We supply nurseries and families with furniture for reading corners, and we need a low rolling book cart for children of three and up. It joins our woodland range, so a child should see a tree in it.

1. Children take books from both long faces. Each face shows picture books up to 250 mm high, cover forward, and also stores thicker books and toys.
2. It carries 5 kg of display books on each face and 20 kg of other stock, spread out. No shelf sags more than 3 mm when loaded.
3. Empty, it weighs at most 10 kg, so that one adult can lift it over a step.
4. With everything that sticks out, it is at most 700 mm long, 600 mm wide and 700 mm high. It must go sideways into a parking bay.
5. A child can start the full cart on a hard, level floor with 25 N.
6. A bag of 3 kg can hang on it. Children will pull the cart by the same place.
7. A horizontal push or pull of 90 N on anything a child can grab loosens nothing.
8. It stays upright on a 10 degree ramp with 5 kg on display on one face only.
9. Exposed edges of the frame are rounded to at least 1.5 mm. No gap 7 to 12 mm wide is deeper than 10 mm, because fingers stick there.
10. It is used indoors and wiped with a damp cloth.
11. It ships flat, and an adult puts it together at home with hand tools.
12. We expect 5,000 a year, at no more than 35 euros ex works.

The maker is a children's flat-pack furniture shop. It works in small batches with a small crew, and buys in all metal and plastic parts.

---

**What the cart has to carry**

The full load is 30 kg of books and toys plus a 3 kg bag. I expect an empty mass near 9 kg, so the wheels see about 42 kg. The other loads come from children: 90 N sideways on any edge or handle. The price and the small crew push me towards few different pieces, one sheet thickness and no special tooling.

**Four bins on one spine**

Two upright sides join two shelves, with a divider down the middle and a rail along each shelf edge. That gives two bins on each face. Display books stand in the upper bins and lean on the divider; heavy stock goes low.

I first consider two shelves of equal width. The lower bins are 223.5 mm deep from divider to rail. In an upper bin that deep, a single 250 mm book with its foot at the rail would lean 63 degrees from upright, almost lying down. So the upper shelf is only 308 mm wide against 478 mm below. Its bins are 138.5 mm deep, and the same book leans 34 degrees. The narrow upper shelf also leaves the front of each lower bin open from above.

The sides are the tree's crown, with three round lobes on each edge. They are 528 mm wide and end 580 mm above the floor. A natural wooden post up the outside of each is the trunk, and rises to 614 mm.

**Board: 9 mm MDF throughout**

Birch plywood is stronger, but it costs more, and its plies show on the curved edges unless they are filled. MDF routs cleanly and takes white paint that wipes clean, so the price settles it. Thickness follows from mass. At 9 mm the boards weigh about 7.7 kg of the cart's 8.9 kg. Stock 12 mm board would add a third, 2.6 kg, and break the 10 kg limit.

Thin board has to be helped where it spans 460 mm. The upper shelf alone, with 100 N spread over it and E = 2,700 MPa, would sag 5 × 100 × 460³ / (384 × 2,700 × 18,700) = 2.5 mm, with little left for creep. The rails stand on its edges as beams 80 mm deep. One screw up through the shelf at mid-span ties each rail to it, and the sag falls below 1 mm.

The same screw helps the rail. Held only at its ends, a rail pulled with 90 N at mid-span would bow 90 × 460³ / (48 × 2,700 × 4,860) = 14 mm. With its foot tied down I estimate about 3 mm at the top edge, still to be tested.

**Joints that a parent can close**

The common 15 mm cam fitting needs a bore about 12 mm deep, which 9 mm board can't give. Plain butt joints would leave all the weight between shelves and sides to the screws. Instead each side has grooves 3 mm deep that house the board ends, and 6 mm of board remains behind them. The upper shelf lies on the lower wall of its groove, and the sides stand on the bottom shelf by the upper wall of theirs. The screws then mainly pull the joint together.

The grooves are 9.5 mm wide for 9 mm board, to allow for sheet, saw and paint. An upper rail shares its groove's height with the shelf beneath it, so that groove ends 1 mm above the rail.

The screws are 4 × 30 mm countersunk connector screws with a hexagon socket, 12 to a side. They go 24.5 mm into the board ends. The pilot is 3 mm against a 2.8 mm core, so the screw cuts its thread without wedging the board apart.

**Wheels**

Two fixed wheels and two swivels would track better, but such a cart can't go sideways into its bay. I take four bought twin-wheel swivel casters with 40 mm wheels, rated 30 kg each, because on an uneven floor two of them may carry the whole cart. Smaller wheels would roll harder, and the 25 N limit leaves little room: at an assumed rolling resistance of 5%, the full cart needs 0.05 × 410 N = 21 N.

The casters are 57 mm high. At 53 mm they would leave 11 mm between hood and bar, where fingers stick; the taller ones leave 15 mm there, and 13.5 mm between hood and plate. All four have a brake. Two braked wheels under half the weight would need a friction of 0.35 to hold the cart on a 10 degree ramp; four need 0.18.

The bottom shelf is too thin for caster screws, so two pine bars, 44 × 20 mm, run beneath it and take screws 14.5 mm deep. The bars also shorten the shelf's span to 352 mm between their faces. The pivots sit 179 mm from the middle along the cart and 198 mm across it. With its brake lever a hood sweeps about 45 mm round its pivot, and the side is 51 mm away.

**The branch**

A bag needs a hook, and a child needs something to pull. A cord loop would be cheap, but gives a bag nothing to hang on. I use a beech peg that slopes up 27 degrees out of one post, so that a strap slides towards the post, with a 24 mm ball to stop it coming off. A ball this small could choke a child if it were glued on and came loose, so peg and ball are one piece, 105 mm long.

The worst pull at the ball is sideways, because all 90 N then act across the peg. With a lever of up to 79 mm, the 11.9 mm peg sees about 43 MPa, under half of what beech bears. The panel is too thin to hold a peg, but the 22 mm post takes a seat 17 mm deep. Pulled straight out, the post's upper screw carries 90 × 380 / 501 = 68 N. Pulled sideways, the post pries over its rounded back edge, 12 mm from the screws, and they share 90 × 90 / 12 = 675 N.

**Making it**

At 5,000 a year everything can be sawn, routed, bored in jigs or turned, without dies. Both sides are the same piece, routed from both faces; the notches between lobes have a 4 mm radius for the cutter. All cross boards are 466 mm long, so one saw stop serves them, and one divider serves both levels. The bars and posts are planed pine, varnished. The peg and ball are turned as one piece from beech rod. Casters and screws are bought.

**Putting it together**

The shop glues the peg into its post. At home, the bars go under the bottom shelf and the casters under the bars, with each hood swivelled clear of the screws. This base, the dividers, the upper shelf and the rails go into one side and are screwed. Next come the screws up into the rails, then the second side. The posts go on last, because they cover the divider screws. Their own screws come from inside, above the upper divider and below the bottom shelf, where a key still reaches.

**Check against the brief**

1. Both faces, display and storage: met, with two bins on each face: a 250 mm book leans 34 degrees in the upper one, and the lower one, 223.5 mm deep, takes thicker stock.
2. Load: met by calculation. On a flat floor the worst caster carries about 13 kg with the bag on. On an uneven floor two diagonal casters could take up to half the cart each, about 21 kg, under their 30 kg. Once the wheels at the peg's end stand under the ball, 329 mm from the middle, one at the other end could take 39 × 344 / 508 = 26 kg, with 15 mm of trail counted in, which is still under the rating. Sag: met by calculation when first loaded, but missed on the same sum under lasting load. The bottom shelf is worst: 2.1 mm even over the 396 mm between the bars' middles, plus 0.2 mm in the bars, or about 0.6 mm once they reach out to wheels under the ball. Under books that stay for months, MDF can creep to more than twice its first sag, which passes 3 mm. The bottom shelf needs a pine batten under its middle, from bar to bar, which isn't in the model yet. Creep under lasting load is then to be tested.
3. Mass: met, 8.9 kg.
4. Size: met, 602 mm long over the ball, 528 mm wide, 614 mm high; it rolls sideways. Wheels out under the ball make it about 635 mm long.
5. Starting force: 21 N estimated, to be tested.
6. Bag: strength met by calculation; which bags clear the floor under the lowered ball must still be checked. Pulling place: missed, because a pull there can tip the cart when its casters catch or are braked; its strength is to be tested, as the next point says.
7. 90 N sideways: the peg is strong enough by calculation; rails, dividers and posts are to be tested, above all the screws and the glued seat of the post that holds the peg.
8. Ramp: met. With 5 kg against the downhill rail, the centre moves 52 mm. Even if all the mass were 450 mm up, the cart would tip only at 16 degrees.
9. Edges: met, 2 mm on boards and 4 mm on posts. Gaps: met in the frame and at the casters, where the hood is 15 mm from the bar and 13.5 mm from the plate. Under a caster screw's head 10.6 mm remains, but only over the 6.6 mm that the head is wide. The 10 mm gap between a caster's two wheels is 5 mm deep, down to the hood's web.
10. Wiping: painted or varnished; to be tested.
11. Flat pack: met, though the post with its peg and ball is 102 mm deep. One hexagon key drives all but the caster screws, which need a cross-head screwdriver.
12. Price: not costed, so 35 euros isn't shown. Material, bought parts, packing and the crew's hours per cart at 5,000 a year have to be added up before release. MDF, a single thickness, repeated pieces and bought casters help to keep the price low.

The cart has some weak spots. About 85 N straight down on the ball tips the empty cart, so the peg is no seat. If the casters catch on a sill, a pull of about 32 N at the ball can tip it too. With the brakes set, the same pull can tip it on any floor where the wheels grip with a friction of 32 / 87 = 0.37. The wheels at the peg's end must stand out under the ball, and the ball must sit low enough that a 90 N pull can't tip the cart. Only a short bag then clears the floor. The side's foot stands in the way of longer bars, so it has to be redrawn round them. With the wheels under the ball, a pull straight out allows a ball 87 × 314 / 90 = 304 mm up, but a sideways pull only 87 × 183 / 90 = 177 mm, too low for most bags. Wheels, ball and bag have to be worked out together. A 4 mm screw leaves only 2.5 mm of MDF on either side of its thread, so these joints must be driven by hand and tried on first samples. The brakes are set one by one, and whether all four hold the full cart on the ramp has to be tested.

I haven't drawn the wheels under the ball, the lower ball or the batten under the bottom shelf into the model that follows. All three hold up its release.

design.py (build123d, millimetres) builds the pieces and their assembly, and ends with product, the parts list, where each made piece names the folder of its shop programs. Its other words: bodies: what moves as one, the first standing still; joins: how the copies of a body hold; joints: a tree, each at 0 in the pose drawn; rolls: how it runs on the floor; order: each copy with the way it comes from, and how far; show: about six seconds of the product at work; along: threaded on before the wire is fixed; carries: the load of its use; yearly: how many are made in a year; spec: the ratings, loads, sizes and flows of such a product.

FILE: design.py
"""Children's double-sided book cart: two tree-shaped sides, four bins, four swivel casters."""
from collections import namedtuple
from math import copysign, cos, radians, sin

from build123d import *


# Frame
HEIGHT = 614
SPAN = 460  # between the sides
BOARD_T = 9  # one MDF sheet for sides, shelves, dividers and rails
EDGE_R = 2
CASTER_H = 57  # leaves more than a finger's width over the hood
BAR_T, BAR_X = 20, 198
BAR_W = 44  # takes the caster plate
TIER = 240  # from shelf to shelf
LOWER_Z = CASTER_H + BAR_T + BOARD_T / 2  # middle of each shelf's thickness
UPPER_Z = LOWER_Z + TIER
LOWER_W, UPPER_W = 478, 308  # each shelf is one board that serves both faces
HOUSING, HOUSING_R = 3, 2.5  # depth and corner of the grooves in the sides that take the boards' ends
PLAY = 0.5  # for sheet, saw and paint: in a housing, above and below a divider, and at a bar's ends
HOUSING_W = BOARD_T + PLAY
BOARD_L, BAR_L = SPAN + 2 * HOUSING, SPAN - 2 * PLAY
DIVIDER_H = TIER - BOARD_T - 2 * PLAY
RAIL_H, RAIL_SETBACK = 80, 2
UPPER_RAIL_PLAY = 2 * PLAY  # over an upper rail, which shares the height of its housing with the shelf under it

# Side: three lobes an edge, each as centre x, centre height, radius
SIDE_FOOT, FOOT_R = 47, 25
LOBES = [(139, 194, 125), (85, 356, 127), (0, 481, 99)]
NOTCH_R = 4  # the cutter's round between two lobes
SIDE_W = 2 * (LOBES[0][0] + LOBES[0][2])

# Posts, peg and ball
POST_W, POST_T, POST_END_R, POST_EDGE_R = 32, 22, 14, 4
PEG_Z, PEG_SLOPE = 412, 27
PEG_D, PEG_REACH = 12, 76  # reach: from the post's face to the ball's centre
BALL_D = 24
PEG_SEAT = 17  # glued into the post
GLUE_PLAY, CHAMFER = 0.1, 0.5

# Screws: blunt connector screws (confirmat) for one hexagon key, and wood screws for the casters
Screw = namedtuple("Screw", "d length pitch head clearance pilot")
CORE, KEY, KEY_DEPTH = 2.8, 2.5, 1.5  # a connector screw's core and hexagon socket
FRAME_SCREW = Screw(4, 30, 1.8, 7, 4.5, 3)  # into a board's edge; the pilot clears the core, so it doesn't wedge
FACE_SCREW = FRAME_SCREW._replace(length=25, pilot=CORE)  # into a post or bar
CASTER_SCREW = Screw(3.5, 16, 1.6, 6.6, 4.3, 2.4)
SINK = 0.5  # countersunk heads lie below the face
SINK_R = FRAME_SCREW.head / 2 + SINK
SPARE = 1  # a blind hole's depth beyond what goes into it; half of it where the wood behind is thin
LOWER_SCREWS, UPPER_SCREWS, RAIL_SCREW = (-190, 190), (-126, 126), 16  # from the middle of each board's width
DIVIDER_SCREWS = (-80, 80)  # their heads lie behind the posts
POST_SCREWS = (66, 567)  # heights, both open to the key: over the upper divider, and under the bottom shelf
BAR_SCREWS = (-128, 0, 128)  # down through the bottom shelf

# Bought twin-wheel caster; the bars are bored to its plate's 29 x 23 hole pattern
CASTER_Y = 179
PLATE_L, PLATE_W, PLATE_T, PLATE_R, PLATE_HOLES = 37.5, 32, 1.5, 4, (29, 23)
COLLAR_D, COLLAR_H = 12, 4
WHEEL_D, WHEEL_W, WHEEL_GAP, TREAD_R, TRAIL = 40, 13, 10, 3, 15
HOOD_R, HOOD_WALL, HOOD_SKIRT, BOSS_D, BOSS_TOP = 22, 1.4, 5, 16, 48
BRAKE_L, BRAKE_W, BRAKE_T = 8, 8, 3  # the brake's lever, where it stands out of the hood
PIN_D, PIN_FOOT, AXLE_D, RUN_PLAY = 7, 27, 5, 0.2  # without their snap grooves

# Middles of the rails, dividers and bars, as (x, height); the rear rails and bar mirror the front ones
RAIL_RISE, RAIL_INSET = (BOARD_T + RAIL_H) / 2, RAIL_SETBACK + BOARD_T / 2  # from its shelf's middle and edge
RAILS = [(s * (w / 2 - RAIL_INSET), z + RAIL_RISE) for w, z in ((LOWER_W, LOWER_Z), (UPPER_W, UPPER_Z)) for s in (-1, 1)]
DIVIDERS = [(0, z + TIER / 2) for z in (LOWER_Z, UPPER_Z)]
BARS = [(s * BAR_X, CASTER_H + BAR_T / 2) for s in (-1, 1)]

# Housings, each as middle x, foot, width, height. A board lies against the wall that takes its load
HOUSINGS = [(0, LOWER_Z - BOARD_T / 2 - PLAY, LOWER_W + 2 * PLAY, HOUSING_W),  # the side stands on the bottom shelf
            (0, UPPER_Z - BOARD_T / 2, UPPER_W + 2 * PLAY, HOUSING_W),  # the upper shelf lies on the side
            (0, LOWER_Z, HOUSING_W, 2 * TIER - BOARD_T / 2),  # both dividers
            *[(x - copysign(PLAY / 2, x), z - RAIL_RISE, HOUSING_W, RAIL_RISE + RAIL_H / 2 + (UPPER_RAIL_PLAY if z > UPPER_Z else PLAY))
              for x, z in RAILS]]  # rails bear outward

# Hole patterns
SIDE_SCREWS = ([(x, LOWER_Z) for x in LOWER_SCREWS] + [(x, UPPER_Z) for x in UPPER_SCREWS] + [(x, z + RAIL_SCREW) for x, z in RAILS]
               + [(x, z + up) for x, z in DIVIDERS for up in DIVIDER_SCREWS])
SHELF_HOLES = [(x, y) for x, _ in BARS for y in BAR_SCREWS]
LOWER_RAIL_HOLES, UPPER_RAIL_HOLES = [[(x, 0) for x, _ in pair] for pair in (RAILS[:2], RAILS[2:])]  # a screw from below draws each rail's middle on its shelf
PLATE_PATTERN = [(i * PLATE_HOLES[0] / 2, j * PLATE_HOLES[1] / 2) for i in (-1, 1) for j in (-1, 1)]
CASTER_HOLES = [(x, s * CASTER_Y + y) for s in (-1, 1) for x, y in PLATE_PATTERN]

# Hole depths
FOOT_PILOT = FRAME_SCREW.length + SINK - BOARD_T + SPARE
END_PILOT = FOOT_PILOT + HOUSING
FACE_PILOT = FACE_SCREW.length + SINK - BOARD_T + SPARE / 2
CASTER_PILOT = CASTER_SCREW.length - PLATE_T + SPARE

PEG_AXIS = Plane((0, PEG_Z, POST_T), x_dir=(1, 0, 0), z_dir=(0, sin(radians(PEG_SLOPE)), cos(radians(PEG_SLOPE))))  # on the post
ENDS = [Plane((0, s * BOARD_L / 2, 0), x_dir=(1, 0, 0), z_dir=(0, s, 0)) for s in (-1, 1)]  # of a board
RAIL_FOOT = Plane((-RAIL_H / 2, 0, 0), z_dir=(-1, 0, 0))
AXLE = Pos(-TRAIL, 0, WHEEL_D / 2) * Rot(X=-90)  # in a caster that heads along x
UP = (Align.CENTER, Align.CENTER, Align.MIN)
DOWN = (Align.CENTER, Align.CENTER, Align.MAX)


def make_side():
    """Lies on its inner face; y is the height above the floor."""
    with BuildPart() as side:
        with BuildSketch() as outline:
            with Locations((0, SIDE_FOOT)):
                Rectangle(SIDE_W, LOBES[0][1] - SIDE_FOOT, align=(Align.CENTER, Align.MIN))
                Rectangle(LOBES[0][0], LOBES[-1][1] - SIDE_FOOT, align=(Align.CENTER, Align.MIN))  # fills the middle
            for x, y, radius in LOBES:
                with Locations((x, y), (-x, y)):
                    Circle(radius)
            fillet(outline.vertices().filter_by_position(Axis.Y, LOBES[0][1] + NOTCH_R, HEIGHT), NOTCH_R)
            fillet(outline.vertices().group_by(Axis.Y)[0], FOOT_R)
        extrude(amount=BOARD_T)
        fillet(side.edges().filter_by(Plane.XY), EDGE_R)
        with BuildSketch():
            for x, foot, width, height in HOUSINGS:
                with Locations((x, foot)):
                    RectangleRounded(width, height, HOUSING_R, align=(Align.CENTER, Align.MIN))
        extrude(amount=HOUSING, mode=Mode.SUBTRACT)
        with Locations(*[(x, y, BOARD_T) for x, y in SIDE_SCREWS], *[Pos(0, y) * Rot(X=180) for y in POST_SCREWS]):
            CounterSinkHole(FRAME_SCREW.clearance / 2, SINK_R, counter_sink_angle=90)
    return side.part


def board(width, screws, top_only=False):
    """A cross member along y, with its long edges rounded and both ends bored. An upright one has its top at +x."""
    with BuildPart() as strip:
        Box(width, BOARD_L, BOARD_T)
        long_edges = strip.edges().filter_by(Axis.Y)
        fillet(long_edges.group_by(Axis.X)[-1] if top_only else long_edges, EDGE_R)
        with Locations(*ENDS), Locations(*[(x, 0) for x in screws]):
            Hole(FRAME_SCREW.pilot / 2, END_PILOT)
    return strip.part


def shelf(width, screws, from_below, from_above=()):
    with BuildPart() as panel:
        add(board(width, screws))
        with Locations(*[Pos(x, y, -BOARD_T / 2) * Rot(X=180) for x, y in from_below], *[(x, y, BOARD_T / 2) for x, y in from_above]):
            CounterSinkHole(FRAME_SCREW.clearance / 2, SINK_R, counter_sink_angle=90)
    return panel.part


def make_bottom_shelf():
    return shelf(LOWER_W, LOWER_SCREWS, LOWER_RAIL_HOLES, SHELF_HOLES)


def make_upper_shelf():
    return shelf(UPPER_W, UPPER_SCREWS, UPPER_RAIL_HOLES)


def make_divider():
    """Both long edges are round, so it fits either way up."""
    return board(DIVIDER_H, DIVIDER_SCREWS)


def make_rail():
    with BuildPart() as rail:
        add(board(RAIL_H, [RAIL_SCREW], top_only=True))
        with Locations(RAIL_FOOT):
            Hole(FRAME_SCREW.pilot / 2, FOOT_PILOT)
    return rail.part


def make_base_bar():
    with BuildPart() as bar:
        Box(BAR_W, BAR_L, BAR_T)
        fillet(bar.edges().filter_by(Axis.Y), EDGE_R)
        with Locations(*[(0, y, BAR_T / 2) for y in BAR_SCREWS]):
            Hole(FACE_SCREW.pilot / 2, FACE_PILOT)
        with Locations(*[(x, y, -BAR_T / 2) for x, y in CASTER_HOLES]):
            Hole(CASTER_SCREW.pilot / 2, CASTER_PILOT)
    return bar.part


def make_post():
    """Lies on its back; y is the height above the floor."""
    # The far post carries no peg
    with BuildPart() as post:
        with BuildSketch(), Locations((0, SIDE_FOOT)):
            RectangleRounded(POST_W, HEIGHT - SIDE_FOOT, POST_END_R, align=(Align.CENTER, Align.MIN))
        extrude(amount=POST_T)
        fillet(post.edges().filter_by(Plane.XY), POST_EDGE_R)
        with Locations(*[(0, y) for y in POST_SCREWS]):
            Hole(FACE_SCREW.pilot / 2, FACE_PILOT)
    return post.part


def make_peg_post():
    with BuildPart() as post:
        add(make_post())
        with Locations(PEG_AXIS):
            Hole(PEG_D / 2, PEG_SEAT)
    return post.part


def make_peg():
    """One piece with its ball; along z, from the point where it leaves the post."""
    with BuildPart() as peg:
        with Locations((0, 0, PEG_REACH)):
            Cylinder((PEG_D - GLUE_PLAY) / 2, PEG_SEAT + PEG_REACH, align=DOWN)
        chamfer(peg.edges().filter_by(GeomType.CIRCLE).sort_by(Axis.Z)[0], CHAMFER)
        with Locations((0, 0, PEG_REACH)):
            Sphere(BALL_D / 2)
    return peg.part


def make_caster_plate():
    """The caster's fixed part; like its other parts, drawn from the floor under the pivot."""
    with BuildPart() as plate:
        with BuildSketch(Plane.XY.offset(CASTER_H)):
            RectangleRounded(PLATE_L, PLATE_W, PLATE_R)
            with Locations(*PLATE_PATTERN):
                Circle(CASTER_SCREW.clearance / 2, mode=Mode.SUBTRACT)
        extrude(amount=-PLATE_T)
        with Locations((0, 0, CASTER_H - PLATE_T)):
            Cone(COLLAR_D / 2, BOSS_D / 2, COLLAR_H, align=DOWN)
        with Locations((0, 0, PIN_FOOT)):
            Cylinder(PIN_D / 2, CASTER_H - PIN_FOOT, align=UP)
    return plate.part


def make_caster_hood():
    skirt = WHEEL_D / 2 - HOOD_SKIRT
    with BuildPart() as hood:
        with Locations(AXLE):
            Cylinder(HOOD_R, WHEEL_GAP + 2 * WHEEL_W)
        fillet(hood.edges().filter_by(GeomType.CIRCLE), HOOD_WALL - RUN_PLAY)
        split(bisect_by=Plane.XY.offset(skirt))
        with Locations((0, 0, skirt)):
            Cylinder(BOSS_D / 2, BOSS_TOP - skirt, align=UP)
        with Locations(AXLE):
            Cylinder(skirt, WHEEL_GAP)
            with Locations(*[(0, 0, s * (WHEEL_GAP / 2 + WHEEL_W - RUN_PLAY)) for s in (-1, 1)]):
                Cylinder(HOOD_R - HOOD_WALL, 2 * WHEEL_W, mode=Mode.SUBTRACT)
            Hole((AXLE_D + RUN_PLAY) / 2)
        with Locations((0, 0, BOSS_TOP)):
            Hole((PIN_D + RUN_PLAY) / 2, BOSS_TOP - PIN_FOOT)
        with Locations((-TRAIL - HOOD_R, 0, WHEEL_D / 2)):
            Box(2 * BRAKE_L, BRAKE_W, BRAKE_T)  # half of it inside the hood
    return hood.part


def make_caster_wheels():
    with BuildPart() as wheels:
        with Locations(AXLE), Locations(*[(0, 0, s * (WHEEL_GAP + WHEEL_W) / 2) for s in (-1, 1)]):
            Cylinder(WHEEL_D / 2, WHEEL_W)
        fillet(wheels.edges().filter_by(GeomType.CIRCLE), TREAD_R)
        with Locations(AXLE):
            Cylinder(AXLE_D / 2, WHEEL_GAP + WHEEL_W)
    return wheels.part


def make_connector_screw(size):
    """Countersunk, with a hexagon socket and a blunt tip."""
    r, head_r = size.d / 2, size.head / 2
    with BuildPart() as screw:
        with BuildSketch(Plane.XZ):
            Polygon((0, 0), (0, -size.length), (CORE / 2, -size.length), (r, size.pitch - size.length), (r, r - head_r), (head_r, 0), align=None)
        revolve(axis=Axis.Z)
        with BuildSketch():
            RegularPolygon(KEY / 2, 6, major_radius=False)
        extrude(amount=-KEY_DEPTH, mode=Mode.SUBTRACT)
    return screw.part


def make_caster_screw():
    """Pan head, with a cross recess."""
    r, length, point, head_r, head_h, slot = CASTER_SCREW.d / 2, CASTER_SCREW.length, 2.8, CASTER_SCREW.head / 2, 2.9, 0.8
    with BuildPart() as screw:
        with BuildSketch(Plane.XZ):
            Polygon((0, head_h), (0, -length), (0.35, -length), (r, point - length), (r, 0), (head_r, 0), (head_r, head_h), align=None)
        revolve(axis=Axis.Z)
        fillet(screw.edges().sort_by(Axis.Z)[-1], head_h / 2)
        with Locations((0, 0, head_h)), PolarLocations(0, 2, angular_range=180):
            Box(2 * r, slot, head_h, mode=Mode.SUBTRACT)
    return screw.part


NEAR, FAR = SIDES = [Rot(Z=a) * Pos(0, -SPAN / 2, 0) * Rot(X=90) for a in (0, 180)]
PEG_PLACE = NEAR * Pos(0, 0, BOARD_T) * PEG_AXIS.location
PIVOTS = [(x, s * CASTER_Y) for x, _ in BARS for s in (-1, 1)]
HEADINGS = (205, 287, 240, 230)
CASTERS = [Pos(x, y) * Rot(Z=a) for (x, y), a in zip(PIVOTS, HEADINGS)]
CASTER_SCREWS = [(x + u, y + v) for x, y in PIVOTS for u, v in PLATE_PATTERN]

CASTER = "twin-wheel swivel caster 40 mm with brake, plate 37.5 x 32, 57 mm high, 30 kg"
CONNECTOR = "countersunk hex-socket confirmat screw"
WHITE = "#f4f3ef paint"
NUMBERS = range(1, len(CASTERS) + 1)
SCREWS, POSTS = len(SIDE_SCREWS), len(POST_SCREWS)  # in one side
PEG_WAY = Plane(PEG_PLACE).z_dir
ABOVE, BELOW, FRONT, BACK = (0, 0, 1), (0, 0, -1), (0, -1, 0), (0, 1, 0)


def copies(name, count, after=0):
    return [f"{name}-{after + n + 1}" for n in range(count)]


def put(names, way, travel=60):
    return {"put": names, "from": list(way), "travel": travel}


def reach_in(names, way, opening, travel):
    """Screws that come in through an opening, and are driven from inside."""
    return {"put": names, "path": [list(Vector(way) * 40), list(Vector(opening) * travel)]}


def fix_post(name, outward, after):
    """It covers the dividers' screws, so it goes on last."""
    screws = zip(copies("Post screw", POSTS, after), (BELOW, ABOVE))
    return [put([name], outward), *[reach_in([one], -Vector(outward), opening, 100) for one, opening in screws]]


def bought_screw(kind, size):
    """A bought screw that cuts its own thread."""
    thread = {"male": True, "d": size.d, "pitch": -size.pitch, "from": [0, 0, -size.d / 2], "to": [0, 0, -size.length]}
    return {"bought": f"{kind} {size.d} x {size.length}", "material": "cold-heading steel C10C", "finish": "zinc steel", "threads": [thread]}


def fix_caster(n):
    """The caster goes on as one unit; its hood is swivelled clear of each screw in turn."""
    return [put([f"Caster {part}-{n}" for part in ("plate", "hood", "wheels")], BELOW), put(copies("Caster screw", 4, after=4 * (n - 1)), BELOW)]


def steer(heading):
    return {"move": {f"swivel {n}": heading - a for n, a in zip(NUMBERS, HEADINGS)}, "seconds": 1}


if __name__ == "__main__":
    side, divider, rail, bar = make_side(), make_divider(), make_rail(), make_base_bar()
    plate, hood, wheels = make_caster_plate(), make_caster_hood(), make_caster_wheels()
    frame_screw, face_screw, caster_screw = make_connector_screw(FRAME_SCREW), make_connector_screw(FACE_SCREW), make_caster_screw()
    assembly = Compound(children=[
        *[place * side for place in SIDES],  # Side panel
        Pos(0, 0, LOWER_Z) * make_bottom_shelf(),  # Bottom shelf-1
        Pos(0, 0, UPPER_Z) * make_upper_shelf(),  # Upper shelf-1
        *[Pos(x, 0, z) * Rot(Y=-90) * divider for x, z in DIVIDERS],  # Divider
        *[Pos(x, 0, z) * Rot(Y=-90) * rail for x, z in RAILS],  # Rail
        *[Pos(x, 0, z) * bar for x, z in BARS],  # Base bar
        NEAR * Pos(0, 0, BOARD_T) * make_peg_post(),  # Peg post-1
        FAR * Pos(0, 0, BOARD_T) * make_post(),  # Post-1
        PEG_PLACE * make_peg(),  # Peg-1
        *[Pos(x, y) * plate for x, y in PIVOTS],  # Caster plate
        *[place * hood for place in CASTERS],  # Caster hood
        *[place * wheels for place in CASTERS],  # Caster wheels
        *[place * Pos(x, y, BOARD_T - SINK) * frame_screw for place in SIDES for x, y in SIDE_SCREWS],  # Frame screw
        *[Pos(x, 0, z - RAIL_H / 2 - BOARD_T + SINK) * Rot(X=180) * frame_screw for x, z in RAILS],  # Rail screw
        *[place * Pos(0, y, SINK) * Rot(X=180) * face_screw for place in SIDES for y in POST_SCREWS],  # Post screw
        *[Pos(x, y, LOWER_Z + BOARD_T / 2 - SINK) * face_screw for x, y in SHELF_HOLES],  # Bar screw
        *[Pos(x, y, CASTER_H - PLATE_T) * Rot(X=180) * caster_screw for x, y in CASTER_SCREWS],  # Caster screw
    ])

product = {
    "name": "Children's rolling book cart",
    "yearly": 5000,
    "pieces": {
        "Side panel": {"folder": "side_panel", "material": "MDF", "finish": WHITE},
        "Bottom shelf": {"folder": "bottom_shelf", "material": "MDF", "finish": WHITE},
        "Upper shelf": {"folder": "upper_shelf", "material": "MDF", "finish": WHITE},
        "Divider": {"folder": "divider", "material": "MDF", "finish": WHITE},
        "Rail": {"folder": "rail", "material": "MDF", "finish": WHITE},
        "Base bar": {"folder": "base_bar", "material": "pine", "finish": "pine"},
        "Post": {"folder": "post", "material": "pine", "finish": "pine"},
        "Peg post": {"folder": "peg_post", "material": "pine", "finish": "pine"},
        "Peg": {"folder": "peg", "material": "beech", "finish": "beech"},
        "Caster plate": {"bought": CASTER, "material": "steel DC01", "finish": "zinc steel", "grams": 22},
        "Caster hood": {"bought": CASTER, "material": "PA6", "finish": "black plastic", "grams": 12},
        "Caster wheels": {"bought": CASTER, "material": "PA6", "finish": "black plastic", "grams": 22},
        "Frame screw": bought_screw(CONNECTOR, FRAME_SCREW),
        "Rail screw": bought_screw(CONNECTOR, FRAME_SCREW),
        "Post screw": bought_screw(CONNECTOR, FACE_SCREW),
        "Bar screw": bought_screw(CONNECTOR, FACE_SCREW),
        "Caster screw": bought_screw("cross-recessed pan-head wood screw", CASTER_SCREW),
    },
    "bodies": {"frame": ["Bottom shelf-1"],
               **{f"hood {n}": [f"Caster hood-{n}"] for n in NUMBERS},
               **{f"wheels {n}": [f"Caster wheels-{n}"] for n in NUMBERS}},
    "joins": [["Peg-1", "Peg post-1", "glue"]],
    "joints": [*[{"name": f"swivel {n}", "type": "hinge", "on": "frame", "moves": f"hood {n}", "at": [x, y, BOSS_TOP], "axis": ABOVE}
                 for n, (x, y) in zip(NUMBERS, PIVOTS)],
               *[{"name": f"axle {n}", "type": "hinge", "on": f"hood {n}", "moves": f"wheels {n}", "at": (place * AXLE).position, "axis": Plane(place * AXLE).z_dir}
                 for n, place in zip(NUMBERS, CASTERS)]],
    "rolls": {"along": FRONT, "wheels": [[f"axle {n}", f"Caster wheels-{n}"] for n in NUMBERS]},

    "order": [
        {"group": "peg post", "steps": [{"put": ["Peg post-1"]}, put(["Peg-1"], PEG_WAY)]},
        {"group": "base", "steps": [
            {"put": ["Bottom shelf-1"]}, put(copies("Base bar", len(BARS)), BELOW), put(copies("Bar screw", len(SHELF_HOLES)), ABOVE),
            *[step for n in NUMBERS for step in fix_caster(n)]]},
        {"put": ["Side panel-2"]},
        *[put(names, FRONT, BOARD_L) for names in (["@base"], ["Divider-1"], ["Upper shelf-1"], ["Divider-2"], copies("Rail", len(RAILS)))],
        put(copies("Frame screw", SCREWS, after=SCREWS), BACK), reach_in(copies("Rail screw", len(RAILS)), BELOW, FRONT, SPAN),
        put(["Side panel-1"], FRONT), put(copies("Frame screw", SCREWS), FRONT),
        *fix_post("Post-1", BACK, after=POSTS), *fix_post("@peg post", FRONT, after=0),
    ],
    "show": [steer(270), {"move": {"roll": 300}, "seconds": 2}, steer(450), {"move": {"roll": 0}, "seconds": 2}],
    "carries": [{"on": ["Bottom shelf-1"], "newtons": 200}, {"on": ["Upper shelf-1"], "newtons": 100}, {"on": ["Peg-1"], "newtons": 30}],
    "spec": {"size": [None, None, HEIGHT], "grams": 8900,
             "loads": [{"on": "Peg-1", "newtons": 90, "way": FRONT, "at": list((PEG_PLACE * Pos(0, 0, PEG_REACH)).position)}, {"on": "Rail-3", "newtons": 90, "way": [-1, 0, 0]},
                       {"on": "Divider-2", "newtons": 90, "way": [1, 0, 0], "at": [0, 0, DIVIDERS[1][1] + DIVIDER_H / 2]}]},
}
